We fit out cleanrooms where technicians take computing modules out of machines and put them back, at present two people by hand.
We need a mobile lifter with a swinging arm and a gripper, which one person can push and work.

1. Volume is 30 a year. Works cost is to stay below EUR 16,000 each.
2. Lift 60 kg at up to 1,500 mm from the column, ahead and to both sides, without tipping. Refuse a lift when the machine isn't ready for it.
3. Pick up modules by lifting bars 100 to 1,250 mm above the floor, at 125 mm/s.
4. Each module has four bars, 10 mm thick, at the corners of a rectangle from 340 x 250 to 500 x 450 mm. Two upright faces at its top, about 450 mm above the bars and 190 to 230 mm apart, are there to steady it.
5. Carry one module on the machine between stations.
6. Pass a door 1,100 mm wide and 2,100 mm high. Weigh no more than 650 kg empty.
7. Floors fall by up to 0.5°. The arm must stay where it is left.
8. Run on a 24 V battery with 500 W for the lift. Make 40 full lifts in four hours, and charge from 100 to 240 V.
9. Meet IP41. Surfaces are wiped daily, and no greased drive may lie open above a module.
10. If power or a part of the drive fails, the load must stop within 50 mm.
11. Put a stop button within reach of the pushing position and another on the arm. Lowering must stop when the gripper touches something.
12. Leave a place on both sides of the gripper where we can bolt a customer's own fittings with M4 screws.
13. The maker is a sheet-metal and machining shop with one TIG welder. One-off tooling may cost EUR 10,000 in all.

**Design reasoning**

## What 60 kg at the end of an arm does

I give the arm two links, 940 and 775 mm long, so it reaches 1,715 mm from the shoulder. For the sums I allow 24 kg for the gripper, 11.5 kg for the second link and 26 kg for the first.

- Shoulder: 84 kg x 9.81 x 1.715 m, plus the links, gives about 1,700 N m.
- Elbow: 84 kg x 9.81 x 0.775 m, plus the second link, gives about 690 N m.
- Lift: payload, arm and a 30 kg carriage come to about 152 kg, or 1,500 N.

These loads and the door set the layout.

| Choice | Option | At the brief's limits | Verdict |
|---|---|---|---|
| Stability | Light base, wider stance | Without 284 kg of ballast and deck, a 75 kg test load needs feet 1.2 m apart | Loses: too wide for the door |
| | Steel plates low down | 979 mm wide over the feet | Chosen |
| Arm | One rigid boom | Its end stays on one arc and never comes back over the base | Loses: can't load the deck |
| | Two hinged links | Folds to 157.5° | Chosen |
| Joints | Three motors with brakes | A push of 16 N at the wrist turns the shoulder anyway | Loses on cost |
| | Swung by hand, locked by pins | No drives | Chosen |
| Lift | Sliding screw, 35 % efficient | 1,500 N x 0.125 m/s / 0.35 = 536 W | Loses: over 500 W |
| | Ball screw, 90 % | 208 W | Chosen |

## Ballast that is also the deck

The base plate weighs 75 kg, two counterweights 96 kg each and two deck plates 46 kg each: 359 kg of plain cut steel. The deck lies 160 mm above the floor.

With the arm to the side, 115 kg m act outside the feet, which stand 462 mm from the centre. The plates alone give 359 x 0.462 = 166 kg m. With the arm ahead, 102 kg m act beyond the front wheels against 146 kg m.

On its wheels, about 300 mm from the centre, the side case is about 135 against 144 kg m, even with mast and drive counted. That is no useful reserve, so the machine has to know that its feet are down. Each foot runs in a nut that a spring presses down. At 50 N of floor pressure the nut has risen 2.5 mm and clears a light beam. Until all four beams are clear the lift stops at 15 kg on the hooks; after that, at 75 kg.

The feet must only press. If they jack the front wheels clear, the forward tipping edge moves back 235 mm and no safe reserve is left. If they jack the castors clear, the machine tips over its rear feet once the loaded gripper swings back past the mast: 76 kg m against the plates' 50. So each front wheel and castor needs a floor sensor in the feet's chain, which keeps the lift at 15 kg while one of them is off the floor. How it sees a gap of a millimetre on any floor, and clear of the castors' swing, has to be worked out.

## A lift that mustn't run away

The ball screw is 25 x 10 and turns at 750 rpm for 125 mm/s. The geared motor gives 6 N m, so with 85 % left after belt and screw, 6 x 2π / 0.010 x 0.85 = 3.2 kN against 1.5 kN. The driver is limited to 2.2 kN.

The motor is 80 mm square and the mast 70 mm deep, so the motor stands behind it and drives through a toothed belt. A belt can break. A 5 N m power-off brake therefore sits on the screw itself, where the load asks 2.2 N m. A bronze nut follows the ball nut and takes over if the balls are lost. The screw hangs in tension from its top bearings, so it can't buckle, and a load cell lies under them.

The screw itself is single. If it broke over a bare base plate, it would drop 10 mm on to steel, with little to keep it from turning. So a ring of brake lining, 5 mm thick, is glued to the plate 9.5 mm under the screw's pulley. A broken screw lands on it, and 1,500 N x 0.35 x 13.75 mm = 7.2 N m hold it against the load's 2.2 N m. The load cell, relieved, stops the motor. With 0.1 s allowed for that at 125 mm/s, the load sinks 9.5 + 12.5 = 22 mm.

Four rail blocks stand 300 mm apart in height. The overhang gives (1,700 + 1,200 N x 0.10 m) / 0.30 m = 6.1 kN, or about 3 kN a block against a rating of 26.5 kN. Mast and spine are joined by 22 dowels and 24 screws so that they bend as one box. A cover closes the front, but for a slot at each edge where the carriage reaches round it.

## Arm joints that stay put

The shoulder's taper bearings are 383 mm apart and see 1,700 / 0.383 = 4.4 kN each. The first link is an 80 x 50 x 4 tube with a 50 x 50 x 3 tube welded on top. Together they are three times as stiff as the lower tube alone.

The elbow is short, and its bearings are 61 mm apart: 11.4 kN each. Its 40 mm spindle with an 18 mm bore carries 690,000 / 6,025 = 115 MPa before the notch at its root. So it is 420 steel, hardened, with a 2.5 mm fillet.

Pins lock the shoulder and wrist every 22.5°, and the elbow every 15° from -150° to 135° and at 157.5°. Between holes, sprung pucks hold the arm: 4 x 550 N x 0.35 x 36.5 mm = 28 N m at the shoulder against an estimated 19, and 18 against 10 at the elbow. The wrist has hardly any overhang, so a drag screw is meant to hold it; the torque it needs has to be worked out and tested.

## A gripper that fits every module

Two rails slide along a crossbar, and two hangers are set along each rail with a hex key. All four straps drop 400 mm, so the load hangs level. Double hooks take the bars. A fixed pad and a sliding one steady the module's top. Plates on the rails offer holes for site fittings. A sprung stylus hangs below the pads, has 40 mm of overtravel and stops lowering. It feels one point only, so the load cell also stops lowering each time that 100 N come off the screw. A fresh press of the button lets it go on, or no module could be set down.

## Thirty a year, one welder

| Pieces | Material | Process |
|---|---|---|
| Base, counterweights, deck | S235, zinc plated | Laser or plasma cut, drilled |
| Mast, spine | 6063-T6 | Extruded, routed |
| Carriage, the screw's bearing housings | 6061-T6 | Milled |
| Links, hubs | 304 | Sawn box, turned tube, TIG welded |
| Shaft and posts | 420 | Turned |
| Crossbar, rails, hangers | 304 | Laser cut, bent |
| Battery box, drive hood, console cover | 5052-H32 | Laser cut, bent |
| Pads, slide strips | Acetal | Laser cut |

Two extrusion dies are the only dies; the other pieces need a jig at most. Welding distorts the links, so their bearing seats are bored afterwards. Bent pieces keep one inside radius for each gauge.

Motor, screw, profile rails, bearings, wheels, plungers, hooks, plastic enclosures and all electrics but the logic board are bought.

## Cables past three hinges

The harness hangs in a loop beside the spine, and its bight rises by half the lift. It crosses the shoulder in a second loop, then passes inside the first link and up through the hollow elbow post. There it is gripped only at its far ends, so the twist spreads over about 2 m. Both hanging loops plug in at both ends.

## Building and servicing

The bare base lies on trestles while mast, drive, braces and wheels go on. Then it stands on the floor, the counterweights slide in from the front on eyebolts, and the deck follows. Console, arm and gripper follow.

The belt is changed from the rear, the ball nut is greased through a port, and both batteries unplug behind one door.

The seam over that door stays open, so that no charging gas gathers in the box. Late in a charge 12 cells x 0.16 A x 0.05 m³/Ah ask for 0.1 m³/h of air, or 2.8 cm² at 0.1 m/s; the seam gives 404 x 0.8 mm = 3.2 cm². The box's top reaches over it, so drips fall past, and fresh air comes in under the drive hood.

## Check against the brief

| Need | Verdict |
|---|---|
| Cost, tooling | Not costed; parts, hours and both dies have to be priced against EUR 16,000 each and EUR 10,000 in all before release. Hand-swung joints, cut-plate ballast and only two dies serve them |
| 60 kg, no tipping | To be tested with 75 kg in every direction, feet down |
| Refusing a lift | Not met yet; the lift stops at 15 kg until all four feet press, but doesn't yet notice a raised front wheel or castor. To be tested with all three |
| Reach 1,500 mm | Met: 1,715 mm from the shoulder, which leaves 1,615 mm from the column's side |
| Bars at 100 to 1,250 mm | Met: 58 to 1,408 mm |
| 125 mm/s, 24 V, 500 W, charging from 100 to 240 V | Met: 750 rpm x 10 mm / 60 = 125 mm/s, for which the screw asks 208 W; the 24 V charger takes 100 to 240 V |
| Bar rectangles | Met: 305 to 561 by 220 to 510 mm |
| Steadying faces | Met: pads 171 to 256 mm apart, about 450 mm above the bars |
| Module on board | Not met yet; nothing holds it there, so the deck needs a strap that ties it down for travel. Where its ends hold has to be worked out: the largest stands about 210 mm out over the deck's side, and a strap from there would run in under it and drag it inward. To be tested with the largest; its centre lies 106 mm inside the deck's edge |
| Door | Met with the deck empty, arm ahead and lowered: 979 x 1,900 mm; to be tested with a large module on board |
| 650 kg | Estimated at 540 kg; to be weighed |
| Pushed by one person | To be tested; with a module on board, 600 kg x 9.81 x 0.02 = about 120 N on the level |
| Arm stays put | To be tested; the pucks hold more than the estimate |
| 40 lifts in four hours | Met by calculation: 45 Wh of lifting and about 190 Wh of controls, from 480 Wh |
| IP41, daily wiping | Not met yet; the drive's hood and wall stand 1 mm above the base plate, where a 1 mm wire may get in. Both have to come down to 0.8 mm, which still leaves the battery box 520 x 0.8 mm = 4.2 cm² under the hood for fresh air. But for this gap and the battery box's vent, the boxes' seams still need sealing strips, and so do the 3 mm between the drive's hood and the battery door. Their thickness has to be worked out, since each lifts its cover off its seat; then a test. Which wiping agent the zinc and aluminium must bear is to be asked of the buyer, and tried on both |
| Closed drive | Not met yet; the mast's cover leaves a slot at each edge. Both need lip seals that let the carriage through; their fit in the 2 mm on each side of its ribs and their wear are to be tested |
| Stop within 50 mm | To be tested; by calculation 22 mm after a broken screw and about 30 mm after a broken belt. In a power cut the motor's brake helps the screw's. A failed gearhead or motor pulley leaves the belt tight, so its switch misses that; how far the load sinks before the load cell has the screw's brake closed must be worked out before release |
| Stop buttons | Met: console and arm |
| Stop on touch | Not met yet; stylus and load cell stop lowering, but an empty hook that lands, at about 3 N, still goes unfelt. How to feel its strap go slack has to be worked out; the load cell's false stops are to be tested |
| M4 fittings | Met: three holes a side |

I accept these weak spots:

- Large modules overhang the deck, and the largest reaches about 540 mm to one side, past the feet.
- The elbow stands 940 mm out to the side while the deck is loaded.
- The wrist must be turned to its end first. At other angles a rail can meet the arm's root or the mast in the last 5° of the fold.
- Folded beyond 110°, the gripper can stand over handles and boxes, so the lift then only creeps.
- With the arm ahead the machine is about 2.5 m long. At the top of the stroke its conduit stands 2.36 m high.

Open points, not yet in the model that follows:

- Wheel and castor sensors, a feeler for slack straps and the deck strap: they hold up its release.
- Slot seals, the boxes' sealing strips and the smaller gap under the drive's hood and wall: load tests can start without them, cleanroom work can't.

design.py (build123d, millimetres) builds the pieces and their assembly, and ends with product, the parts list, where each made piece names the folder of its shop programs. Its other words: bodies: what moves as one, the first standing still; joins: how the copies of a body hold; joints: a tree, each at 0 in the pose drawn; stops: copies that meet at the end of a range; couples: gears, screws, belts and cables; rolls: how it runs on the floor; springs: their two ends; cables: drawn only; order: each copy with the way it comes from, and how far; show: about six seconds of the product at work; along: threaded on before the wire is fixed; carries: the load of its use; yearly: how many are made in a year; spec: the ratings, loads, sizes and flows of such a product; drives: what moves each axis; tools: tool points with their payload; unit: two parts of one bought reducer or screw; tolerances: datums, sizes and fits that matter, by piece. Part 1 of 7:

FILE: design.py
"""Mobile smart lifter: ball screw mast, hand-swung arm with three locking joints, and a strap gripper."""

import math
from functools import cache

from build123d import *


# ---------------------------------------------------------------- stock and threads
G15, G19, G30, G34, G48, G64, G79, G95 = 1.52, 1.9, 3.04, 3.42, 4.76, 6.35, 7.94, 9.53  # sheet gauges
G127, G159, G190, G254 = 12.7, 15.88, 19.05, 25.4  # plate gauges
BEND_R = {G15: 2, G19: 2, G30: 4, G34: 4.5, G48: 6, G64: 12}  # inside radius on the brake
PITCH = {3: 0.5, 4: 0.7, 5: 0.8, 6: 1, 8: 1.25, 10: 1.5, 12: 1.75, 16: 2}
CLINCH = {4: (5.4, 7.9), 5: (6.4, 8.7)}  # self-clinching nuts: hole, body
CLEAR = {3: 3.4, 4: 4.5, 5: 5.5, 6: 6.6, 8: 9, 10: 11}
SINK = {5: (9.5, 5.5), 6: (11, 6.5), 8: (14, 8.5), 10: (17.5, 10.5)}  # counterbore: diameter, depth
FITTING = 20  # conduit fittings, M20 x 1.5
PIN_GRIP, CUP_GRIP = 0.03, 0.04  # dowel holes and cup seats are this much under size
PIN_PLAY, LEAD_IN = 0.1, 0.8  # a dowel slips into its second hole with this play; the chamfer at the mouth of a seat
SHEAR_PIN, SHEAR_PLAY = (10, 40), 0.02  # dowels that carry load; their holes are reamed through both pieces at assembly
UP, DOWN, FRONT, REAR, NEAR, FAR = (0, 0, 1), (0, 0, -1), (-1, 0, 0), (1, 0, 0), (0, -1, 0), (0, 1, 0)
SIDES = (-1, 1)  # near, far

# ---------------------------------------------------------------- axes
LIFT_DOWN, LIFT_UP = 310, 1040  # 1350 mm of stroke
SHOULDER_X, LINK_1, LINK_2 = -62, 940, 775
SHOULDER_SWING, ELBOW_SWING, WRIST_SWING = 90, 150, 90  # each way from straight
ELBOW_FOLD = 157.5  # to the near side the elbow folds further, and brings the load over the deck
ELBOW_ANGLE, WRIST_ANGLE = 90, -45
SHOULDER_STEP, ELBOW_STEP, WRIST_STEP = 22.5, 15, 22.5  # between index holes

# ---------------------------------------------------------------- base
BASE_TOP, BASE_T = 71, G159
BASE_Z = BASE_TOP - BASE_T
BASE_HALF_W = 455
BASE_HALF = [(-545, 325, 10), (-470, 400, 10), (-470, BASE_HALF_W, 20), (10, BASE_HALF_W, 10), (10, 307, 10), (128, 307, 5), (128, 208, 10), (252, 125, 20)]
BALLAST_HALF = [(-575, 335, 50), (-470, 425, 50), (10, 425, 5), (10, 108, 5), (-18, 108, 5)]
BALLAST_T, DECK_T, BALLAST_SUNK = G254, G190, 0.5
BALLAST_TOP = BASE_TOP + 2 * BALLAST_T
DECK_TOP = BALLAST_TOP + 2 * DECK_T
DECK_HALF = [(-475, 330, 6), (8, 330, 6), (8, 155, 4), (-30, 155, 4)]
FOOT_X, FOOT_Y, FOOT_BLOCK, FOOT_BLOCK_H = (-425, -115), 462, 50, 32
FOOT_LIFT, FOOT_HEX = 4, (21, 30)  # as it stands; for travel it is wound up against its nut, and then clears the floor by 17
FEET = [(x, s * FOOT_Y) for s in SIDES for x in FOOT_X]
FOOT_BORE, FOOT_GUIDE_Y, FOOT_SHOULDER = 12.3, 19, (12, 9.5)  # the stem slides in its block, and its nut hangs on a shoulder screw
FOOT_NUT_T, FOOT_NUT_Z = G95, BASE_Z - FOOT_SHOULDER[0]
FOOT_FLOAT = FOOT_SHOULDER[0] - FOOT_NUT_T  # the floor lifts the nut so far, against its spring, before it bears on the block
FOOT_NUT = [(12, -7, 1), (12, 26, 2), (5, 29, 1), (5, 42, 1)]  # y runs inboard, to the finger that breaks the sensor's beam
FOOT_SPRING, FOOT_SPRING_SEAT = (18, 1.6), (19, 12)  # outside and wire; diameter and depth
FOOT_SENSOR, FOOT_SENSOR_Y, FOOT_SENSOR_BOLTS = (30, 36, 30), 414, [(s * 8, 8) for s in SIDES]  # under the plate, and clear of the pad at any height
FOOT_FORK, FOOT_BEAM = (14, 15), (-11, FOOT_FLOAT / 2 - FOOT_SHOULDER[0])  # the beam passes under the finger only while the foot bears
FOOT_PORT, FOOT_PORT_D = (87, 55), 14  # the sensors' lead rises into the spine, through a bush too narrow for a finger
BALLAST_BOLTS = [(x, s * 300) for s in SIDES for x in FOOT_X]  # countersunk, under the deck
DECK_SUNK, DECK_PROUD = [(-445, s * 232) for s in SIDES], [(-75, s * 245) for s in SIDES]
WHEEL_X, WHEEL_Y, WHEEL_D, WHEEL_W, WHEEL_HUB, AXLE_D = -660, 300, 90, 45, 50, 15
WHEEL_BLOCK_X, WHEEL_BLOCK_L, WHEEL_BLOCK_H = -610, 175, 35
WHEEL_BLOCK_BOLTS, CHEEK_BOLTS, SKID_BOLT = (90, 155), (34, 122), 18  # from the block's front end
CHEEK_R, CHEEK_T = 34, G79
POST_X, POST_Y, POST_W, POST_H, POST_WALL = 97, 285, 50, 30, 3
KNEE_Z, STAY_Y, STAY_Z = 445, 232, 645  # mitred and TIG welded, like both links
STAY_LEAN = math.degrees(math.atan2(POST_Y - STAY_Y, STAY_Z - KNEE_Z))
POST_FOOT, POST_FOOT_T, POST_BOLTS = (60, 42), G159, (-12, 12)  # screwed from below
POST_SLEEVE = 16  # welded in, so that the castor arm's screws don't crush the tube
PAD_SIZE, PAD_BOLTS = (53, 84), [(-6, -31), (-6, 31)]
GUSSET = [(-90, 162, 3), (-90, 200, 8), (-22, 208, 20), (62, 345, 3), (95, 345, 3), (95, 125, 3), (11, 125, 3), (11, 162, 4)]
GUSSET_Y = POST_Y - POST_H / 2 - G79
GUSSET_BOLTS = [(x, z) for x in (24, 52) for z in (150, 200)]
ANCHOR_X, ANCHOR_SIZE, ANCHOR_BOLTS = 39, (50, 25, 150), (-13, 13)
ANCHOR_Y = GUSSET_Y - ANCHOR_SIZE[1] / 2
CASTOR_X, CASTOR_H, CASTOR_D, CASTOR_TRAIL = 258, 200, 150, 52
CASTOR_THREAD, CASTOR_STEM = 16, 30
ARM_L, ARM_W, ARM_H, ARM_HEEL, ARM_BOLTS, ARM_HOLE = 165, 36, 75, 50, (-20, 55), (100, 14)
ARM_X = POST_X + POST_W / 2
SEAT_SIZE, SEAT_X, SEAT_BOLTS = (150, 35, 30), 205, (205, 235)

# ---------------------------------------------------------------- mast; some heights from its foot, others from the floor
MAST_TOP, MAST_W, MAST_D, MAST_SIDE, MAST_BACK, CAP_T = 1900, 200, 70, 12, 8, 25
MAST_L = MAST_TOP - CAP_T - BASE_TOP
MAST_FLUTES, FLUTE_W, FLUTE_D = (45, 22), 5, 1.5
MAST_BOLTS = [(x, s * (MAST_W - MAST_SIDE) / 2) for s in SIDES for x in (12, 36, 60)]
MAST_DOWELS = [(64.5, s * 75) for s in SIDES]  # in both ends
CAP_BOLTS = [(x, s * (MAST_W - MAST_SIDE) / 2) for s in SIDES for x in (12, 58)]
BELT_WINDOW = (68, 45)  # the belt is changed through it from the rear, and passes under the pulley
RAIL_X, RAIL_Y, RAIL_Z, RAIL_L, RAIL_PITCH, RAIL_HOLES = 59, 60, 37, 1760, 60, 30  # size 25 profile rails
RAIL_W, RAIL_H, RAIL_SINK, RAIL_SEAT, RAIL_PAD_Y = 23, 22, 9, 1, 45
RAIL_HEIGHTS = [RAIL_Z + RAIL_L / 2 + (k - (RAIL_HOLES - 1) / 2) * RAIL_PITCH for k in range(RAIL_HOLES)]
BLOCK_H, BLOCK_W, BLOCK_L, BLOCK_GRID = 36, 48, 84, 35  # size 25 rail blocks
SPINE_W, SPINE_D, SPINE_SIDE, SPINE_BACK, SPINE_L = 180, 42, 16, 8, 1764
SPINE_X = MAST_D + SPINE_D  # its rear face
SPINE_ROW, SPINE_FIRST, SPINE_PITCH, SPINE_PAIRS = (SPINE_W - SPINE_SIDE) / 2, 65, 150, 12
SPINE_BOLTS = [(s * SPINE_ROW, SPINE_FIRST + k * SPINE_PITCH) for s in SIDES for k in range(SPINE_PAIRS)]
SPINE_DOWELS = [(s * SPINE_ROW, SPINE_FIRST + (k + 0.5) * SPINE_PITCH) for s in SIDES for k in range(SPINE_PAIRS - 1)]  # any four carry the 26 kN of shear between the rail blocks
SPINE_DOWEL_X = RAIL_X - RAIL_SEAT
SPINE_ENDS = [(92, s * SPINE_ROW) for s in SIDES]
SPINE_PORTS, PORT_D, LOOP_PORT = (505, 850, 1345), 30, (90, 1470)  # cable ways
COVER_W, COVER_Z, COVER_TOP, COVER_TONGUE = 136, 2, 1893, 126
COVER_FLANGE = 12  # both edges are folded in
COVER_LOW, COVER_HIGH = [(s * 10, 99) for s in SIDES], [(s * 50, 1811) for s in SIDES]  # the lower two stand above the deck
SCREW_X, SCREW_D, SCREW_LEAD, JOURNAL, DRIVE_END = 37, 25, 10, 20, 14
BEARING_OD, BEARING_W = 42, 12  # 7004 above, 6004 below
HOUSING_W, HOUSING_REAR = 68, MAST_D - MAST_BACK
HEAD_H, HEAD_FRONT, HEAD_FLOOR, HEAD_MOUTH = 65, 5, 10, 28  # thrust housing
HEAD_Z = MAST_TOP - CAP_T - HEAD_H
HEAD_BOLTS = [(x, s * 26) for s in SIDES for x in (14, 54)]
HEAD_DOWELS = [(SCREW_X, s * 28) for s in SIDES]
CELL_H, CELL_LEAD = 12, 16  # the ring load cell under the thrust bearings, and the height of its lead
BRAKE_D, BRAKE_H, BRAKE_HUB, BRAKE_BOLTS = 54, 32, 22, [(i * 14, j * 29) for i in SIDES for j in SIDES]  # on the screw itself
BRAKE_Z, BRAKE_POCKET = HEAD_Z - BRAKE_H, (32, 105, 3)  # width, length and depth in the mast's back
LEAD_HEIGHTS, LEAD_SLOT = (HEAD_Z - 10, HEAD_Z + CELL_LEAD), 8  # brake and load cell go in from above, with their leads in a slot
LEAD_COVER, LEAD_COVER_Z, LEAD_COVER_BOLTS = (58, 36), 1856.5, (-22, 22)  # shuts the slot above the spine
GREASE_Z, GREASE_D = 1570, 13  # at this height the ball nut's nipple is reached from the rear
STEP_Z, STEP_H, STEP_BORE, STEP_FLOAT, STEP_BOLTS = 116, 60, 30, 2, (-28, 28)  # step bearing
STEP_BEARING, STEP_SEAT = STEP_Z + STEP_FLOAT, (HOUSING_W + 0.1, 115, 0.5)  # its housing's seat is cut with those of the rails
BELT_GUARD_X, BELT_GUARD_L, BELT_GUARD_LIP = 32.5, 57, 22  # two angles under the step housing
BELT_GUARD_BOLTS = [(s * 21, 26.5) for s in SIDES]
BUFFER_H, LOW_BUFFERS, HIGH_BUFFERS = 15, [(15, s * 24) for s in SIDES], [(15, s * 56) for s in SIDES]  # end stops
MOTOR_X, PULLEY_Z, PULLEY_L, PULLEY_TEETH, BELT_PITCH, BELT_W = 187, 85.5, 28, 30, 5, 15
PULLEY_HUB, END_WASHER = 8, (20, 5.3, 1.5)  # a screw and washer in the shaft's end hold each pulley up
LANDING_RING = (36, 22, 5)  # brake lining on which a broken screw lands with its pulley; the belt still passes over it, laid flat
BELT_Z = PULLEY_Z + (PULLEY_L + PULLEY_HUB) / 2
PULLEY_KEY, BRAKE_KEY = (DRIVE_END, 5, 20, PULLEY_Z + 12.5), (JOURNAL, 6, 14, BRAKE_Z + BRAKE_HUB / 2)  # DIN 6885: shaft, width, length, height
STAND_H, STAND_L, STAND_HALF, STAND_FOOT, BELT_SWITCH_X = 54, 100, 44, 80, -37
STAND_BOLTS = [(x, s * 66) for s in SIDES for x in (-15, 30)]
GEARHEAD_PILOT, GEARHEAD_PCD = 50, 70  # flange of a size 60 planetary gearhead
GEARHEAD_BOLTS = [(GEARHEAD_PCD / 2 * math.cos(math.radians(a)), GEARHEAD_PCD / 2 * math.sin(math.radians(a))) for a in (45, 135, 225, 315)]

# ---------------------------------------------------------------- carriage; heights from its lower edge
CARRIAGE_Z, CARRIAGE_W, CARRIAGE_T, BLOCK_SPAN = 430, 172, 16, 300
CARRIAGE_REAR = RAIL_X - BLOCK_H
CARRIAGE_X = CARRIAGE_REAR - CARRIAGE_T
CARRIAGE_H = MAST_TOP - CAP_T - BUFFER_H - LIFT_UP - CARRIAGE_Z  # its top meets the upper buffers
CARRIAGE_LOW = STEP_Z + STEP_H + BUFFER_H + LIFT_DOWN - CARRIAGE_Z  # this notch lands on the lower ones
CARRIAGE_HIGH = BRAKE_Z - 8 - LIFT_UP - CARRIAGE_Z  # and this one clears the brake
CARRIAGE_NOTCH = HOUSING_W / 2 + 2
BLOCKS = [(s * RAIL_Y, BLOCK_L / 2 + h) for h in (0, BLOCK_SPAN) for s in SIDES]
BLOCK_BOLTS = [(y + i * BLOCK_GRID / 2, h + j * BLOCK_GRID / 2) for y, h in BLOCKS for i in SIDES for j in SIDES]
BRACKET_Z, BRACKET_H, BRACKET_X, BRACKET_W, WING_W, WING_T = 142, 40, (8, 60), 68, 124, 12
WING_BOLTS = [(s * 50, h) for s in SIDES for h in (10, 30)]
NUT_D, NUT_FLANGE, NUT_PCD, SAFETY_T = 40, 12, 51, 18  # DIN 69051-5 flange nut
NUT_BOLTS = [(NUT_PCD / 2 * math.cos(math.radians(a)), NUT_PCD / 2 * math.sin(math.radians(a))) for a in (45, 90, 135, 225, 270, 315)]
WINDOW = (72, 100, 225)  # width, from, to
LIMITS = [CARRIAGE_Z + BRACKET_Z - LIFT_DOWN + 7, CARRIAGE_Z + BRACKET_Z + BRACKET_H + LIFT_UP - 7]
LIMIT_Y = 30  # the limit switches see the nut bracket's edge, outside the nuts' flanges; each is changed through a port in the spine
SPINE_HOLES = [(0, h) for h in SPINE_PORTS] + [(LIMIT_Y, z - BASE_TOP) for z in LIMITS] + [(0, GREASE_Z - BASE_TOP)]
RIB_Y, RIB_W, RIB_D, RIB_Z = 78, 16, 10, 70  # the ribs in front reach past the cover
WEB_W, WEB_D, WEB_Z = 13.5, 33, (BLOCK_L + 2, BLOCK_SPAN - 2)  # those behind stand between the blocks, and bridge the window
COVER_GROOVE, GLIDES, GLIDE_H = 7, [(s * 52, h) for s in SIDES for h in (110, 270)], 4.5  # the cover's flanges run free, and glides back it
APRON_BOLTS, MOUNT_BOLTS = (85, 165), (230, 270, 305, 342, 375)
MOUNT_PINS, MOUNT_PIN_DEPTH = [(s * RIB_Y, h) for s in SIDES for h in (250, 288)], 18  # with the arm to one side they carry its moment, 7.6 kN each at the proof load
APRON_Z, APRON_W, APRON_SLOTS, APRON_HOLES = (57, 183), 180, (50, 100, 48, 11), [(s * 36, h) for s in SIDES for h in (70, 132)]
RIB_X = CARRIAGE_X - RIB_D
MOUNT_Z, MOUNT_H, MOUNT_T = 211, 425, 24
APRON_X, MOUNT_X = RIB_X - G79, RIB_X - MOUNT_T
SWING_BUFFER, SWING_BUFFERS = (30, 10, 8, 15), [(s * 74, 555) for s in SIDES]  # diameter, height, thread, stud; the first link meets them at the ends of its swing
LOWER_BOLTS, LOWER_DOWELS, UPPER_BOLTS, UPPER_DOWELS = (-60, -22, 22, 60), (-41, 41), (-82, -58, 58, 82), (-70, 70)  # in the mount's ends
MOUNT_NOTCH = (100, 16)  # the index disc turns through it

# ---------------------------------------------------------------- shoulder; heights from the lower plate's top face
PIVOT_Z = CARRIAGE_Z + MOUNT_Z
PIVOT_R, PIVOT_END = 90, 25
PIVOT_REAR, PIVOT_ROW = RIB_X - SHOULDER_X, MOUNT_X + MOUNT_T / 2 - SHOULDER_X
LOOP_EAR = (87, 124)
TAPER_32006, TAPER_32908, TAPER_32007 = (30, 55, 17, 13), (40, 62, 15, 12), (35, 62, 18, 14)  # shoulder, elbow, wrist: bore, outside, width, cup width
SPACER_T, DUST_T, DUST_GAP = 4, 3, 1  # hub and housings run this far above their dust rings
HUB_FOOT = DUST_T + DUST_GAP
HUB_D, HUB_BORE, HUB_CUP, HUB_PLUG = 65, 45, 387, 339
UPPER_T = G159
UPPER_PLATE = MOUNT_H + UPPER_T
SHAFT_D, SHAFT_TOP = 32, 450
SHOULDER_DISC_R, SHOULDER_DISC_BORE, SHOULDER_DISC_T, SHOULDER_INDEX_R, SHOULDER_LOCK = 59, 57, G95, 49, 135  # the plunger stands at this angle
PLUNGER_D, PLUNGER_L, PLUNGER_PIN, PLUNGER_TRAVEL, PLUNGER_GAP = 16, 26, 10, 8, 0.5  # the wrist's size at all three joints
INDEX_D = PLUNGER_PIN + 0.4
LUG_W, LUG_T, LUG_RISE = 32, G159, 2  # a lug's underside is this far above its index disc
PUCK, PUCK_SPRING, PUCK_SCREW, PUCK_THREAD = (14.3, 5), (14, 7.2, 5.7), (16, 10), 9.5  # friction pucks on the index discs, each under 550 N
PUCK_BORE = PUCK_SCREW[0] - 1.5
SHOULDER_PUCK_R, SHOULDER_PUCK_ANGLES, ELBOW_PUCK_R, ELBOW_PUCK_ANGLES = 36.5, (0, 90, 180, 270), 46.5, (25, 55)

# ---------------------------------------------------------------- first link; from the shoulder's axis and its underside
LINK_1_Z, LINK_1_W, LINK_1_H, LINK_WALL = 925, 50, 80, 4
LINK_1_END, DUCT, DUCT_WALL = 42, 50, 3
CHORD_TOP = LINK_1_Z + LINK_1_H + DUCT
HUB_TOP = CHORD_TOP - PIVOT_Z
SHOULDER_TOP = HUB_TOP + SHOULDER_DISC_T
LINK_1_PORT, KNEE_PLATE, KNEE_T = 130, (340, 32), G95  # cable port and stiffener under the link
CRADLE_H, CRADLE_NOSE, CRADLE_T = 50, 45, G95
CRADLE_SCREW = (185, 13)  # shuts the thread by which the cheek is held for welding
CRADLE = [(-CRADLE_NOSE, 0, 6), (-CRADLE_NOSE, CRADLE_H, 2), (82, CRADLE_H, 10), (120, 27, 10), (572, 27, 3), (572, 0, 2)]  # from the elbow
FLANGE_X, FLANGE_W, FLANGE_T = (-42, 92), 76, G159
SPIGOT_D, SPIGOT_L, POST_BORE = 25, 8, 18
ELBOW_BOLTS = [(22 * math.cos(math.radians(a)), 22 * math.sin(math.radians(a))) for a in (0, 50, 130, 180, 230, 310)]
ELBOW_FOOT = LINK_1_Z + CRADLE_H + FLANGE_T

# ---------------------------------------------------------------- elbow, wrist and second link; heights from the floor
ELBOW_POST_D, ELBOW_DISC_Z, ELBOW_DISC_R, ELBOW_INDEX_R, COLLAR = 64, 1087, 70, 60, (78, 1071, 1077)
WRIST_POST_D, WRIST_DISC_Z, WRIST_DISC_R, WRIST_INDEX_R = 56, 1070, 64, 54
WRIST_BOLTS = [(21 * math.cos(math.radians(a)), 21 * math.sin(math.radians(a))) for a in (45, 135, 225, 315)]
ELBOW_DOWELS, WRIST_DOWELS = ([(0, s * r) for s in SIDES] + [(s * r, 0) for s in SIDES] for r in (27, 22.5))  # they carry the lock's torque
ROOT_R = 2.5  # the fillet at the foot of the elbow's spindle
BARREL_D, BARREL_BORE, BARREL_TOP, UPPER_CUP, SPINDLE_TOP, DRAG_Z = 72, 54, 1198, 1158, 1187, 1140
LID_SPIGOT, LID_RIM, LID_H, LID_TOP_D = 10, 2, 9, 34
FOLD_CAM, FOLD_RELIEF, FOLD_ZONE, FOLD_GAP = (52, 40.1, 12), 45, 110, 1  # inside the elbow; beyond this angle either way the sensor faces its relief
LID_SCREW_Z = BARREL_TOP - LID_SPIGOT / 2
LINK_2_Z, LINK_2_W, LINK_2_H = 1103, 40, 80
STOP_T, WRIST_STOP_R, WRIST_STOP = G79, 46, (14, 16)  # blocks on the disc that the lug meets
ELBOW_STOP_D, BUMPER_D, BUMPER_H, BUMPER_Z = 40, 80, 25, LINK_2_Z + 5  # on the first link; the second one meets it from either side
NEAR_GAP, FAR_GAP = math.radians(180 - ELBOW_FOLD), math.radians(180 - ELBOW_SWING)
BUMPER_REACH = (LINK_2_W + BUMPER_D) / 2 / math.sin(NEAR_GAP + FAR_GAP)
BUMPER_X, BUMPER_Y = BUMPER_REACH * (math.cos(NEAR_GAP) + math.cos(FAR_GAP)), BUMPER_REACH * (math.sin(FAR_GAP) - math.sin(NEAR_GAP))
LINK_2_PORTS = (-130, -550, -590)
FOLD_GLAND, FOLD_PORT = (-90, DRAG_Z - LINK_2_Z), (-480, 20)  # where the fold sensor's lead enters the link, and where it leaves it inside the control box
BOX_Y, BOX_L, BOX_D, BOX_H, BOX_Z = -460, 308, 55, 64, 39
BOX_END_Y, BOX_END_BOLTS, BOX_END_SINK, BOX_SHELL_BOLTS = (BOX_L - G127) / 2, (-14.5, 14.5), 12.5, (-24, 24)
BOX_STOP, BOX_BUTTONS, BOX_LEVER = 114, (67, 19, -29), -108
TERMINAL, TERMINAL_Y, TERMINAL_BOLTS = (14, 32, 50), -70, (-19, 19)
GRIP_Y, GRIP_L, GRIP_D, GRIP_BOLTS, GRIP_SPACER, GRIP_BAR_W = -390, 590, 30, (-240, 240), 6, 44
GRIP_SINK, GRIP_BAR_BOLTS = 9, [(i * 9, j * 270) for i in SIDES for j in SIDES]

# ---------------------------------------------------------------- tool; x along the crossbar, heights from its top
TOOL_Z, CROSS_L, CROSS_W, CROSS_H, CROSS_T = 947, 640, 120, 45, G48
CROSS_SLOT, CROSS_SLOT_Z, KNOB_GAP, SLOT_W = (138, 310), -27, 44, 6.5
STIRRUP_X, STIRRUP_GUIDES, STIRRUP_PLAY = (-100, 31), (-90, 0), 0.5  # it reaches inboard, so that a pull at the rail's end doesn't cock it
GUIDE_SLOT = (CROSS_SLOT[0] + KNOB_GAP / 2 + STIRRUP_GUIDES[0], CROSS_SLOT[1] - KNOB_GAP / 2 + STIRRUP_GUIDES[1])  # in the rear flange
STRIP_T, STRIP_H, STRIP_BOLTS, STRIP_SUNK = 3, 24, (-70, 11), 0.4  # acetal between stirrup and flanges
CLEAT, CLEAT_BOLTS = (10, 12), (-41, -33, -25)
KEEL_SCREWS = [(-230, 2), (-110, -28)]  # in spare threads of both walls
KEEL_W, KEEL_Z, KEEL_TOP, KEEL_Y, HOOD_Y, HOOD_TOP = 110, -56, -21, (-240, 235), -160, 14
KEEL_SLOT, PAD_KNOB, PAD_GUIDE = (105, 215), 130, 155
WRIST_BLOCK_D, KEEL_PORT = 90, 15
SPLITTER, SPLITTER_Y, SPLITTER_BOLTS = (44, 36, 14), -82, [(-16, 0), (16, 0)]  # the sensors plug into it
GUARD_SIZE, GUARD_Z, GUARD_BOLTS = (96, 40), -58, [(-36, -45), (36, -45)]
UNIT_Y, UNIT_SIZE, RISER = -164, (100, 112, 35), (12, 80, 28)
UNIT_TOP = KEEL_Z - RISER[2]
UNIT_Z = UNIT_TOP - UNIT_SIZE[2]
RISER_X, UNIT_BOLTS, SENSOR_X, SENSOR_Z, SENSOR_BOLTS, PROBE_Y = 38, (-31, 19), 26, 22, [(-9, -14), (9, -14)], 14
RISER_HOLES = (8, 20)
PROBE_TIP, PROBE_TRAVEL = -200, 40  # its thin stylus reaches below pads and strap plates
FEELER = [(-54, -62, 4), (48, -62, 4), (98, -90, 3), (104, -82, 3), (54, -20, 10), (54, 55, 4), (-54, 55, 4)]
LOAD_PAD, LOAD_PAD_Z, LOAD_PAD_BOLTS = (160, 10, 62), -122, [(-20, 20), (20, 20)]
LOAD_PAD_Y = -UNIT_Y - UNIT_SIZE[1] / 2
CHANNEL_X, CHANNEL_Z, CHANNEL_L, CHANNEL_W, CHANNEL_H = (208, 193), -82, 640, 56, 32  # the left rail and the right one, as set
CHANNEL_SLOT, STIRRUP_BOLTS, END_BOLTS, END_BOLT_Z = (80, 285), (-25, 25), (-283, -245, -207), 20  # slots in the floor
END_PLATE, END_HOLES, CHANNEL_SLOT_X = (108, 58), [(-44, 37), (0, 26), (44, 37)], -12  # the slots lie inboard, so that the straps hang under the middle
HANGER_Y, TOOL_T = ((-205, 150), (-245, 120)), G64  # on the left rail and the right one, as set; the bent pieces that are tapped
HANGER_X, HANGER_W, HANGER_H, HANGER_BOLTS, HANGER_KNOB, HANGER_PIN = 4, 88, 56, (-30, 30), -44, -22
CLAMP_Z, CLAMP_BOLTS, CLAMP_BAR = -84, (-33, 33), (92, 18)
STRAP_W, STRAP_T, STRAP_GAP, STRAP_DROP = 38, 1.5, 7.7, 400  # all four alike, so that the load hangs level
STRAP_PLATE_X = HANGER_X + TOOL_T
STRAP_X = STRAP_PLATE_X - STRAP_T / 2

# ---------------------------------------------------------------- console, boxes, handles; heights from the floor
CONSOLE_Z, CONSOLE_H, CONSOLE_KNEE, CONSOLE_W, CONSOLE_D, CONSOLE_CROWN = 765, 730, 449, 150, 173, 36
BAR, BAR_BOLTS, BAR_TAPS = 25, (-36, 36), (-18, 18)
BAR_L = CONSOLE_W - 2 * G64
HANDLE_BARS, TOP_BAR, REAR_BARS = (105, 348, 448), CONSOLE_H - G15 - BAR / 2, (35, 415)
REAR_BAR_X = CONSOLE_D - G15 - BAR / 2
CONSOLE_STOP, CONSOLE_KEY, CONSOLE_BUTTONS, CONSOLE_GAUGE = 350, 120, [(-25, 200), (25, 200)], 275
HANDLE_D, HANDLE_WALL, HANDLE_R, HANDLE_SWEEP, HANDLE_X = 25, 2, 50, 10, 18
HANDLE_PATH = [(0, 390), (280, 390), (254, 140), (125, 140), (55, 180), (0, 180)]  # outward, and above the console's foot
HANDLE_FOOT, HANDLE_FOOT_T = (40, 92, 461), G95
HOLDER_X, HOLDER_Z, HOLDER_W, HOLDER_BOLTS, HOLDER_CORD = 62, 196, 40, (18, 38), -17
BOARD_Z, BOARD_SIZE, BOARD_T, STANDOFF = 1020, (120, 130), 1.6, 10
BOARD_HOLES = [(x, j * 60) for x in (-50, 0, 50) for j in SIDES]
PLUG_ROW, PLUG_H = 50, 7  # keyed sockets, JST VH, XH and PH, in a row along the lower and the upper edge; no two take the same plug
LOW_PLUGS = {"supply": -45.5, "pendant": -26.5, "harness": -2.5, "lower limit": 19, "upper limit": 32, "feet": 46}
HIGH_PLUGS = {"driver": -39, "relay": -16, "key": -1.5, "display": 9, "left button": 19, "right button": 28, "screw": 44}
DRIVER_Z, DRIVER_BOLTS = 1310, [(i * 30, j * 62) for i in SIDES for j in SIDES]
RELAY_AT, RELAY_BOLTS = (22, 1163), [(0, -30), (0, 30)]
LOOP_GUARD_X, LOOP_GUARD_Y, LOOP_GUARD_Z = 75, 240, (700, 1260)  # between the hanging loop and the far handle
LOOP_GUARD_BOLTS = [(88, z) for z in (725, 1010, 1240)]
ISOLATOR_AT, ISOLATOR_BOLTS = (-40, 712), (-36, 36)
CABINET_W, CABINET_D, HOOD_Y_FRONT, HOOD_Y_REAR = 410, 138, 180, 110  # rear of the boxes
DRIVE_Z, DRIVE_H, DRIVE_BOLTS, HOOD_BOLTS = 72, 247, [(s * 55, h) for s in SIDES for h in (70, 210)], [(s * 194, h) for s in SIDES for h in (30, 210)]
BATTERY_BOX_Z, BATTERY_BOX_H, TOP_LIP = 322, 276, (80, 22)
BATTERY_BOLTS, TOP_BOLTS = [(s * 55, h) for s in SIDES for h in (30, 245)], [(s * 55, BATTERY_BOX_H + 13) for s in SIDES]
DOOR_BAR, DOOR_BAR_L, DOOR_BOLT_Y = 16, CABINET_W - 2 * G30, 170
DOOR_VENT = 0.8  # the seam over the door lets charging gas out, and is too narrow for a 1 mm wire
DOOR_BARS = [(CABINET_D - DOOR_BAR / 2, h) for h in (12, 266)]
DOOR_BOLTS = [(s * DOOR_BOLT_Y, h) for s in SIDES for _, h in DOOR_BARS]
SHELF_Z, SHELF_X, SHELF_L, SHELF_BOLTS, SHELF_DROP, SHELF_PORT = 73, 72, 130, (-35, 35), 20, 41
BATTERY, BATTERY_X, BATTERY_Y, TIE_ROD_Y, TIE_ROD_L = (77, 181, 167), 58, 109, 13.5, 190  # 12 V 20 Ah blocks, with room for 80 x 185
BATTERY_PLUG, BATTERY_PLUG_LAP, BATTERY_PLUG_AT = (35, 48, 16), 15, (117.5, 110)  # each battery is unplugged just behind the door
BOX_PORT, TOP_PORTS, GROMMET, SMALL_GROMMET = (-150, 255), [(25, -120), (100, -40)], 25, 10
CORD_GLAND, POWER_GLAND, GLAND_PLAY = 12, 25, 0.2  # M12 x 1.5 and M25 x 1.5
CASE_X, CASE_Y, CASE_Z, CASE_SIZE, CASE_WALL, CASE_R, CASE_LID = 185, -260, (422, 645), (115, 100, 215), 3.5, 10, 15
CASE_BOLTS, CASE_SCREWS, CASE_PORT = [(0, -70), (0, -10)], [(i * 40, j * 97.5) for i in SIDES for j in SIDES], (45, 22, 12)
CASE_BRACKET_Z, CASE_BRACKET_T, CASE_STAY_Y, CASE_STAY_D = CASTOR_H + ARM_H + SEAT_SIZE[2], G48, -197, 16
CONTACTOR_BOLTS, FUSE_BOLTS = CASE_BOLTS, [(0, 38), (0, 84)]
FAN, FAN_T, FAN_FLANGE, FAN_BORE, FAN_HUB, FAN_BOLTS = 60, 25, 4, 57, 31, [(i * 25, j * 25) for i in SIDES for j in SIDES]  # a 60 mm fan cools the charger
FAN_Z, VENT_X, VENT_Z, GRILLE, GRILLE_T, FILTER_T = -50, 55, 58, 72, 8, 4  # air comes in low in the lid, and leaves high in the far wall


# ================================================================ features
def rounded(corners):
    """A face with these corners; a third number rounds its corner."""
    ends = []
    for a, b, c in zip(corners[-1:] + corners[:-1], corners, corners[1:] + corners[:1]):
        at, r = Vector(*b[:2]), b[2] if len(b) > 2 else 0
        u, v = (Vector(*a[:2]) - at).normalized(), (Vector(*c[:2]) - at).normalized()
        half = math.acos(max(-1, min(1, u.dot(v)))) / 2
        ends.append((at + u * (r / math.tan(half)), at + (u + v).normalized() * (r / math.sin(half) - r), at + v * (r / math.tan(half))) if r else (at,))
    edges = []
    for this, following in zip(ends, ends[1:] + ends[:1]):
        if len(this) == 3:
            edges.append(Edge.make_three_point_arc(*this))
        if (following[0] - this[-1]).length > 1e-6:
            edges.append(Edge.make_line(this[-1], following[0]))
    face = Face(Wire(edges))
    return face if face.normal_at().Z > 0 else -face


def both_halves(half):
    """An outline that is symmetric about the first axis."""
    return half + [(x, -y, *r) for x, y, *r in half[::-1]]


def across(half):
    """An outline that is symmetric about the second axis."""
    return half + [(-x, y, *r) for x, y, *r in half[::-1]]


def folded(middle, t, r=None):
    """The section of sheet t thick that is bent along this middle line."""
    r, left, right = r or BEND_R[t], [], []
    points = [Vector(*p) for p in middle]
    ways = [(b - a).normalized() for a, b in zip(points, points[1:])]
    for p, u, v in zip(points, ways[:1] + ways, ways + ways[-1:]):
        out, turn = Vector(-u.Y - v.Y, u.X + v.X) * (t / 2 / (1 + u.dot(v))), u.cross(v).Z
        radii = (0, 0) if abs(turn) < 1e-9 else (r, r + t) if turn > 0 else (r + t, r)
        left.append((p.X + out.X, p.Y + out.Y, radii[0]))
        right.append((p.X - out.X, p.Y - out.Y, radii[1]))
    return rounded(left + right[::-1])


def frames(points, way):
    """Places at these points, with z pointing that way."""
    return [Plane(tuple(p), z_dir=way).location for p in points]


def on_z(points, z):
    return [(x, y, z) for x, y in points]


def on_x(points, x):
    return [(x, y, z) for y, z in points]


def on_y(points, y):
    return [(x, y, z) for x, z in points]


def drill(points, face, d, depth):
    """Holes into the face that looks this way."""
    with Locations(*frames(points, face)):
        Cylinder(d / 2, depth, align=(Align.CENTER, Align.CENTER, Align.MAX), mode=Mode.SUBTRACT)


def tap(points, face, m, depth):
    """Blind threads; the core hole goes three pitches further."""
    drill(points, face, m, depth)
    drill(points, face, round(m - PITCH[m] + 0.01, 1), depth + 3 * PITCH[m])


def counterbore(points, face, m, depth):
    drill(points, face, CLEAR[m], depth)
    drill(points, face, *SINK[m])


def countersink(points, face, m, depth, sunk=0):
    drill(points, face, CLEAR[m], depth)
    with Locations(*frames(points, face)):
        Cone(0, 1.12 * m + sunk, 1.12 * m + sunk, align=(Align.CENTER, Align.CENTER, Align.MAX), mode=Mode.SUBTRACT)


def lead_in(points, face, d):
    with Locations(*frames(points, face)):
        Cone(d / 2, d / 2 + LEAD_IN, LEAD_IN, align=(Align.CENTER, Align.CENTER, Align.MAX), mode=Mode.SUBTRACT)


def block(x, y, z, mode=Mode.ADD):
    """A box between these limits."""
    with Locations((sum(x) / 2, sum(y) / 2, sum(z) / 2)):
        Box(abs(x[1] - x[0]), abs(y[1] - y[0]), abs(z[1] - z[0]), mode=mode)


def rod(d, low, high, mode=Mode.ADD):
    with Locations((0, 0, (low + high) / 2)):
        Cylinder(d / 2, high - low, mode=mode)


def turned(profile):
    """A piece of revolution about z, from (diameter, height) corners; a third number rounds its corner."""
    with BuildPart() as piece:
        with BuildSketch(Plane.XZ):
            add(rounded([(d / 2, z, *r) for d, z, *r in profile]))
        revolve(axis=Axis.Z)
    return piece.part


def tube_section(w, h, wall):
    with BuildSketch() as section:
        RectangleRounded(w, h, wall + 1)
        RectangleRounded(w - 2 * wall, h - 2 * wall, 1, mode=Mode.SUBTRACT)
    return section.sketch


def polar(r, angle):
    return r * math.cos(math.radians(angle)), r * math.sin(math.radians(angle))


def flat_ring(outside, inside, t):
    with BuildPart() as ring:
        with BuildSketch():
            Circle(outside / 2)
            Circle(inside / 2, mode=Mode.SUBTRACT)
        extrude(amount=t)
    return ring.part


# ================================================================ base
def make_base_plate():
    with BuildPart() as plate:
        with BuildSketch():
            add(rounded(both_halves(BASE_HALF)))
            with Locations(*FEET):
                Rectangle(FOOT_BLOCK + 0.4, FOOT_BLOCK, mode=Mode.SUBTRACT)
        extrude(amount=BASE_T)
        posts = [(POST_X + x, s * POST_Y) for s in SIDES for x in POST_BOLTS] + [(ANCHOR_X + x, s * ANCHOR_Y) for s in SIDES for x in ANCHOR_BOLTS]
        drill(on_z(posts, BASE_T), UP, CLEAR[10], BASE_T)
        drill(on_z(BALLAST_BOLTS, BASE_T), UP, 10, BASE_T)
        drill(on_z(MAST_BOLTS, BASE_T), UP, CLEAR[6], BASE_T)
        drill(on_z(SPINE_ENDS, BASE_T), UP, CLEAR[8], BASE_T)
        drill([(*FOOT_PORT, BASE_T)], UP, FOOT_PORT_D, BASE_T)
        drill([(x + dx, s * (FOOT_SENSOR_Y - y), BASE_T) for s in SIDES for x in FOOT_X for dx, y in FOOT_SENSOR_BOLTS], UP, 4, BASE_T)
        drill(on_z(MAST_DOWELS, BASE_T), UP, 6 - PIN_GRIP, BASE_T)
        drill([(WHEEL_BLOCK_X + x, s * WHEEL_Y, BASE_T) for s in SIDES for x in WHEEL_BLOCK_BOLTS], UP, 10, BASE_T)
        drill([(MOTOR_X + x, y, BASE_T) for x, y in STAND_BOLTS], UP, 6, BASE_T)
    return plate.part


def make_foot_block():
    """Welded in from above and at its sides, so that the underside stays flat for the nut."""
    with BuildPart() as piece:
        block((-FOOT_BLOCK / 2, FOOT_BLOCK / 2), (-FOOT_BLOCK / 2, FOOT_BLOCK / 2), (0, FOOT_BLOCK_H))
        drill([(0, 0, 0)], DOWN, FOOT_BORE, FOOT_BLOCK_H)
        drill([(0, 0, 0)], DOWN, *FOOT_SPRING_SEAT)
        tap([(0, FOOT_GUIDE_Y, 0)], DOWN, 5, FOOT_SHOULDER[1] + 2)
    return piece.part


def make_foot_nut():
    """It rises on to its block only when the foot presses the floor with 50 N."""
    with BuildPart() as nut:
        extrude(rounded([(0, -14, 1), *across(FOOT_NUT)]), FOOT_NUT_T)
        drill([(0, 0, FOOT_NUT_T)], UP, 12, FOOT_NUT_T)
        drill([(0, FOOT_GUIDE_Y, FOOT_NUT_T)], UP, 6.3, FOOT_NUT_T)
    return nut.part


def make_lower_counterweight():
    with BuildPart() as plate:
        extrude(rounded(both_halves(BALLAST_HALF)), BALLAST_T)
        drill(on_z(BALLAST_BOLTS, BALLAST_T), UP, CLEAR[10], BALLAST_T)
        drill(on_z(DECK_SUNK + DECK_PROUD, BALLAST_T), UP, 10, BALLAST_T)  # for eyebolts, as in the upper one
    return plate.part


def make_upper_counterweight():
    with BuildPart() as plate:
        extrude(rounded(both_halves(BALLAST_HALF)), BALLAST_T)
        countersink(on_z(BALLAST_BOLTS, BALLAST_T), UP, 10, BALLAST_T, BALLAST_SUNK)
        drill(on_z(DECK_SUNK + DECK_PROUD, BALLAST_T), UP, 10, BALLAST_T)
    return plate.part


def deck_plate(top):
    with BuildPart() as plate:
        extrude(rounded(both_halves(DECK_HALF)), DECK_T)
        drill(on_z(DECK_SUNK + DECK_PROUD, DECK_T), UP, CLEAR[10], DECK_T)
        if top:
            drill(on_z(DECK_SUNK, DECK_T), UP, *SINK[10])
    return plate.part


def make_lower_deck():
    return deck_plate(False)


def make_upper_deck():
    return deck_plate(True)


def make_wheel_block():
    half = WHEEL_HUB / 2
    with BuildPart() as piece:
        block((0, WHEEL_BLOCK_L), (-half, half), (-WHEEL_BLOCK_H, 0))
        counterbore([(x, 0, -WHEEL_BLOCK_H) for x in WHEEL_BLOCK_BOLTS], DOWN, 10, WHEEL_BLOCK_H)
        drill([(x, half, -WHEEL_BLOCK_H / 2) for x in CHEEK_BOLTS], FAR, 10, WHEEL_HUB)
        tap([(SKID_BOLT, 0, 0)], UP, 8, 14)
    return piece.part


def make_wheel_cheek():
    """About the axle."""
    top, start = BASE_Z - WHEEL_D / 2, WHEEL_BLOCK_X - WHEEL_X
    with BuildPart() as cheek:
        with BuildSketch(Plane.XZ):
            Circle(CHEEK_R)
            add(rounded([(0, 26), (45, 24, 20), (66, top, 10), (start + WHEEL_BLOCK_L, top, 3), (start + WHEEL_BLOCK_L, top - WHEEL_BLOCK_H, 10), (0, top - WHEEL_BLOCK_H)]))
        extrude(amount=CHEEK_T / 2, both=True)
        drill([(start + x, CHEEK_T / 2, top - WHEEL_BLOCK_H / 2) for x in CHEEK_BOLTS], FAR, CLEAR[10], CHEEK_T)
        drill([(0, CHEEK_T / 2, 0)], FAR, AXLE_D, CHEEK_T)
    return cheek.part


AXLE_L, AXLE_FIT, AXLE_THREAD = 65.5, AXLE_D - 0.03, 14


def make_wheel_axle():
    d, half = AXLE_FIT, AXLE_L / 2
    with BuildPart() as axle:
        add(turned([(0, -half), (d - 1, -half), (d, 0.5 - half), (d, half - 0.5), (d - 1, half), (0, half)]))
        tap([(0, 0, half)], UP, 6, AXLE_THREAD)
        tap([(0, 0, -half)], DOWN, 6, AXLE_THREAD)
    return axle.part


# The three tubes of a brace lie along z, and their ends are sawn at half the angle of their corners.
POST_L = KNEE_Z - BASE_TOP - POST_FOOT_T
STAY_L = math.hypot(POST_Y - STAY_Y, STAY_Z - KNEE_Z)
TIE_L = STAY_Y - SPINE_W / 2 - G64
KNEE_CUT, TOP_CUT = STAY_LEAN / 2, (90 - STAY_LEAN) / 2


def mitred(length, start, end):
    with BuildPart() as tube:
        with BuildSketch(Plane.XY.offset(-POST_H)):
            add(tube_section(POST_W, POST_H, POST_WALL))
        extrude(amount=length + 2 * POST_H)
        split(bisect_by=Plane((0, 0, 0), z_dir=(0, -math.tan(math.radians(start)), 1)), keep=Keep.TOP)
        split(bisect_by=Plane((0, 0, length), z_dir=(0, math.tan(math.radians(end)), 1)), keep=Keep.BOTTOM)
    return tube.part


def make_brace_post():
    with BuildPart() as post:
        add(mitred(POST_L, 0, KNEE_CUT))
        drill([(POST_W / 2, 0, CASTOR_H + h - BASE_TOP - POST_FOOT_T) for h in ARM_BOLTS], REAR, POST_SLEEVE, POST_W)
    return post.part


def make_post_sleeve():
    return flat_ring(POST_SLEEVE, CLEAR[8], POST_W)


def make_brace_stay():
    return mitred(STAY_L, KNEE_CUT, TOP_CUT)


def make_brace_tie():
    return mitred(TIE_L, TOP_CUT, 0)


def make_brace_foot():
    with BuildPart() as foot:
        with BuildSketch():
            RectangleRounded(*POST_FOOT, 3)
        extrude(amount=POST_FOOT_T)
        drill([(x, 0, POST_FOOT_T) for x in POST_BOLTS], UP, 10, POST_FOOT_T)
    return foot.part


def make_brace_pad():
    with BuildPart() as pad:
        with BuildSketch(Plane.XZ):
            RectangleRounded(*PAD_SIZE, 4)
        extrude(amount=G64 / 2, both=True)
        drill(on_y(PAD_BOLTS, G64 / 2), FAR, CLEAR[6], G64)
    return pad.part


def make_gusset():
    with BuildPart() as gusset:
        with BuildSketch(Plane.XZ):
            add(rounded([(x, z - DECK_TOP, r) for x, z, r in GUSSET]))
        extrude(amount=G79 / 2, both=True)
        drill([(x, G79 / 2, z - DECK_TOP) for x, z in GUSSET_BOLTS], FAR, CLEAR[8], G79)
    return gusset.part


def make_anchor_block():
    l, w, h = ANCHOR_SIZE
    with BuildPart() as piece:
        block((-l / 2, l / 2), (-w / 2, w / 2), (0, h))
        tap([(x, 0, 0) for x in ANCHOR_BOLTS], DOWN, 10, 22)
        drill([(x - ANCHOR_X, w / 2, z - BASE_TOP) for x, z in GUSSET_BOLTS], FAR, 8, w)
    return piece.part


ARM_OUTLINE = [(0, -ARM_HEEL), (0, ARM_H), (ARM_L, ARM_H, 6), (ARM_L, 0, 3), (45, 0, 30), (28, -ARM_HEEL, 2)]


def make_castor_arm():
    with BuildPart() as arm:
        with BuildSketch(Plane.XZ):
            add(rounded(ARM_OUTLINE))
        extrude(amount=ARM_W / 2, both=True)
        tap([(0, 0, h) for h in ARM_BOLTS], FRONT, 8, 22)
        tap([(CASTOR_X - ARM_X, 0, 0)], DOWN, CASTOR_THREAD, CASTOR_STEM + 4)
        drill(on_y([ARM_HOLE], ARM_W / 2), FAR, 6.6, ARM_W)
        tap([(x - ARM_X, 0, ARM_H) for x in SEAT_BOLTS], UP, 6, 15)
    return arm.part


# ================================================================ mast
def mast_outline(seats):
    """The extrusion; its rail seats are cut into the two pads afterwards."""
    w, inner, pad = MAST_W / 2, MAST_W / 2 - MAST_SIDE, RAIL_X - RAIL_SEAT
    low, high = RAIL_Y - RAIL_W / 2 - 0.05, RAIL_Y + RAIL_W / 2 + 0.05
    seat = [(pad, high), (RAIL_X, high), (RAIL_X, low), (pad, low)] if seats else []
    flutes = [p for x in MAST_FLUTES for p in ((x + FLUTE_W + FLUTE_D, w), (x + FLUTE_W, w - FLUTE_D), (x, w - FLUTE_D), (x - FLUTE_D, w))]
    return both_halves([(MAST_D, w, 3), *flutes, (0, w, 5), (0, inner, 1), (pad, inner, 1), *seat, (pad, RAIL_PAD_Y), (HOUSING_REAR, RAIL_PAD_Y - 4)])


BELT_CUT = across([(BELT_WINDOW[0] / 2, -10), (BELT_WINDOW[0] / 2, BELT_WINDOW[1], 5.6)])

def lead_slot(rear, low, top, depth):
    """Open at the top, and round at its foot."""
    with Locations((rear, 0, low)):
        Box(depth, LEAD_SLOT, top - low, align=(Align.MAX, Align.CENTER, Align.MIN), mode=Mode.SUBTRACT)
    drill([(rear, 0, low)], REAR, LEAD_SLOT, depth)


def make_mast():
    with BuildPart() as mast:
        extrude(rounded(mast_outline(True)), MAST_L)
        with BuildSketch(Plane.YZ.offset(HOUSING_REAR)):
            add(rounded(BELT_CUT))
        extrude(amount=MAST_BACK, mode=Mode.SUBTRACT)
        for (width, length, depth), end, way in ((STEP_SEAT, 0, 1), (BRAKE_POCKET, MAST_L, -1)):
            with BuildSketch(Plane.YZ.offset(HOUSING_REAR)):
                add(rounded(across([(width / 2, end - 10 * way), (width / 2, end + length * way, 8)])))
            extrude(amount=depth, mode=Mode.SUBTRACT)
        drill([(RAIL_X, s * RAIL_Y, h) for s in SIDES for h in RAIL_HEIGHTS], FRONT, 6, MAST_D - RAIL_X)
        drill(on_x(SPINE_BOLTS, MAST_D), REAR, 6, MAST_D - SPINE_DOWEL_X)
        drill(on_x(SPINE_DOWELS, MAST_D), REAR, SHEAR_PIN[0] - PIN_GRIP, MAST_D - SPINE_DOWEL_X)
        drill([(MAST_D, LIMIT_Y, z - BASE_TOP) for z in LIMITS], REAR, 12, MAST_BACK)
        drill([(MAST_D, y, STEP_Z + STEP_H / 2 - BASE_TOP) for y in STEP_BOLTS], REAR, CLEAR[6], MAST_BACK)
        lead_slot(MAST_D, LEAD_HEIGHTS[0] - BASE_TOP, MAST_L, MAST_BACK)
        drill([(MAST_D, y, LEAD_COVER_Z - BASE_TOP) for y in LEAD_COVER_BOLTS], REAR, 4, MAST_BACK)
        drill([(MAST_D, 0, GREASE_Z - BASE_TOP)], REAR, GREASE_D, MAST_BACK)
        tap(on_z(MAST_BOLTS, 0), DOWN, 6, 17)
        drill(on_z(MAST_DOWELS, 0), DOWN, 6 + PIN_PLAY, 14)
        drill(on_z(MAST_DOWELS, MAST_L), UP, 6 - PIN_GRIP, 14)
        tap(on_z(CAP_BOLTS, MAST_L), UP, 5, 13)
    return mast.part


SPINE_OUTLINE = both_halves([(SPINE_D, SPINE_W / 2, 3), (0, SPINE_W / 2, 0.5), (0, SPINE_W / 2 - SPINE_SIDE, 0.5), (SPINE_D - SPINE_BACK, SPINE_W / 2 - SPINE_SIDE, 3)])


def make_spine():
    """The channel that closes the mast to a box, and carries the cables and everything behind it."""
    with BuildPart() as spine:
        extrude(rounded(SPINE_OUTLINE), SPINE_L)
        with BuildSketch(Plane.YZ.offset(SPINE_D - SPINE_BACK)):
            add(rounded(BELT_CUT))
            with Locations(*SPINE_HOLES):
                Circle(PORT_D / 2)
        extrude(amount=SPINE_BACK, mode=Mode.SUBTRACT)
        counterbore(on_x(SPINE_BOLTS, SPINE_D), REAR, 6, SPINE_D)
        drill(on_x(SPINE_DOWELS, SPINE_D), REAR, SHEAR_PIN[0] + SHEAR_PLAY, SPINE_D)
        back = {
            3: [(y, BOARD_Z + z) for y, z in BOARD_HOLES],
            4: [(y, DRIVER_Z + z) for y, z in DRIVER_BOLTS] + [(RELAY_AT[0] + y, RELAY_AT[1] + z) for y, z in RELAY_BOLTS],
            5: [(y, DRIVE_Z + z) for y, z in DRIVE_BOLTS] + [(y, BATTERY_BOX_Z + z) for y, z in BATTERY_BOLTS + TOP_BOLTS] + [(ISOLATOR_AT[0], ISOLATOR_AT[1] + z) for z in ISOLATOR_BOLTS],
            6: [(y, CONSOLE_Z + z) for y in BAR_BOLTS for z in (*HANDLE_BARS, TOP_BAR)],
        }
        for m, points in back.items():
            drill([(SPINE_D, y, z - BASE_TOP) for y, z in points], REAR, m, SPINE_BACK)
        for s in SIDES:
            drill([(POST_X + x - MAST_D, s * SPINE_W / 2, STAY_Z + z - BASE_TOP) for x, z in PAD_BOLTS], (0, s, 0), 6, SPINE_SIDE)
        drill([(LOOP_PORT[0] - MAST_D, SPINE_W / 2, LOOP_PORT[1])], FAR, FITTING, SPINE_SIDE)
        tap([(x - MAST_D, SPINE_W / 2, z - BASE_TOP) for x, z in LOOP_GUARD_BOLTS], FAR, 5, 9)
        tap([(x - MAST_D, y, 0) for x, y in SPINE_ENDS], DOWN, 8, 22)
        tap([(x - MAST_D, y, SPINE_L) for x, y in SPINE_ENDS], UP, 5, 10)
    return spine.part


def make_spine_cap():
    with BuildPart() as cap:
        extrude(rounded(both_halves([(0, SPINE_W / 2, 0.5), (SPINE_D, SPINE_W / 2, 3)])), G30)
        drill([(x - MAST_D, y, G30) for x, y in SPINE_ENDS], UP, CLEAR[5], G30)
    return cap.part


def make_lead_cover():
    with BuildPart() as cover:
        with BuildSketch(Plane.YZ):
            RectangleRounded(*LEAD_COVER, 3)
        extrude(amount=G15)
        drill([(G15, y, 0) for y in LEAD_COVER_BOLTS], REAR, CLEAR[4], G15)
    return cover.part


def make_loop_guard():
    """Heights from the floor. It keeps the hanging loop off the far handle and the hand on it."""
    t, (low, high) = G30, LOOP_GUARD_Z
    with BuildPart() as guard:
        with BuildSketch(Plane.XY.offset(low)):
            add(folded([(LOOP_GUARD_X, (SPINE_W + t) / 2), (SPINE_X - t / 2, (SPINE_W + t) / 2), (SPINE_X - t / 2, LOOP_GUARD_Y)], t))
        extrude(amount=high - low)
        with BuildSketch(Plane.YZ):
            add(rounded([(0, low), (LOOP_GUARD_Y, low, 30), (LOOP_GUARD_Y, high, 30), (0, high)]))
        extrude(amount=SPINE_X, mode=Mode.INTERSECT)
        drill(on_y(LOOP_GUARD_BOLTS, SPINE_W / 2), NEAR, CLEAR[5], t)
    return guard.part


CAP_OUTLINE = both_halves([(0, MAST_W / 2, 5), (MAST_D, MAST_W / 2, 3)])
CAP_RECESS = across([(COVER_TONGUE / 2 + 0.5, -10), (COVER_TONGUE / 2 + 0.5, COVER_TOP + 0.5 - (MAST_TOP - CAP_T), 3.2)])


def make_mast_cap():
    with BuildPart() as cap:
        extrude(rounded(CAP_OUTLINE), CAP_T)
        with BuildSketch(Plane.YZ):
            add(rounded(CAP_RECESS))
        extrude(amount=G19, mode=Mode.SUBTRACT)
        counterbore(on_z(CAP_BOLTS + HEAD_BOLTS, CAP_T), UP, 5, CAP_T)
        drill(on_z(MAST_DOWELS, 0), DOWN, 6 + PIN_PLAY, 14)
        drill(on_z(HEAD_DOWELS, 0), DOWN, 5 + PIN_PLAY, 8)
        tap(on_z(HIGH_BUFFERS, 0), DOWN, 4, 12)
        tap([(G19, y, h - MAST_L) for y, h in COVER_HIGH], FRONT, 4, 8)
    return cap.part


def make_mast_cover():
    t, w, top = G19, (COVER_W - G19) / 2, COVER_TOP - BASE_TOP
    with BuildPart() as cover:
        with BuildSketch(Plane.XY.offset(COVER_Z)):
            add(folded(both_halves([(COVER_FLANGE, w), (t / 2, w)]), t))
        extrude(amount=top - COVER_Z)
        with BuildSketch(Plane.YZ):
            add(rounded(across([(COVER_W, 0), (COVER_W, MAST_L - 1), (COVER_TONGUE / 2, MAST_L - 1), (COVER_TONGUE / 2, top, 3)])))
        extrude(amount=COVER_FLANGE, mode=Mode.INTERSECT)
        drill(on_x(COVER_LOW + COVER_HIGH, 0), FRONT, CLEAR[4], t)
    return cover.part


HEAD_OUTLINE = both_halves([(HEAD_FRONT, HOUSING_W / 2, 3), (HOUSING_REAR - 0.5, HOUSING_W / 2, 3)])
STEP_REAR = HOUSING_REAR + STEP_SEAT[2]
STEP_OUTLINE = both_halves([(G19, HOUSING_W / 2, 2), (STEP_REAR, HOUSING_W / 2, 1)])
STEP_DEPTH = BEARING_W + 2 * STEP_FLOAT
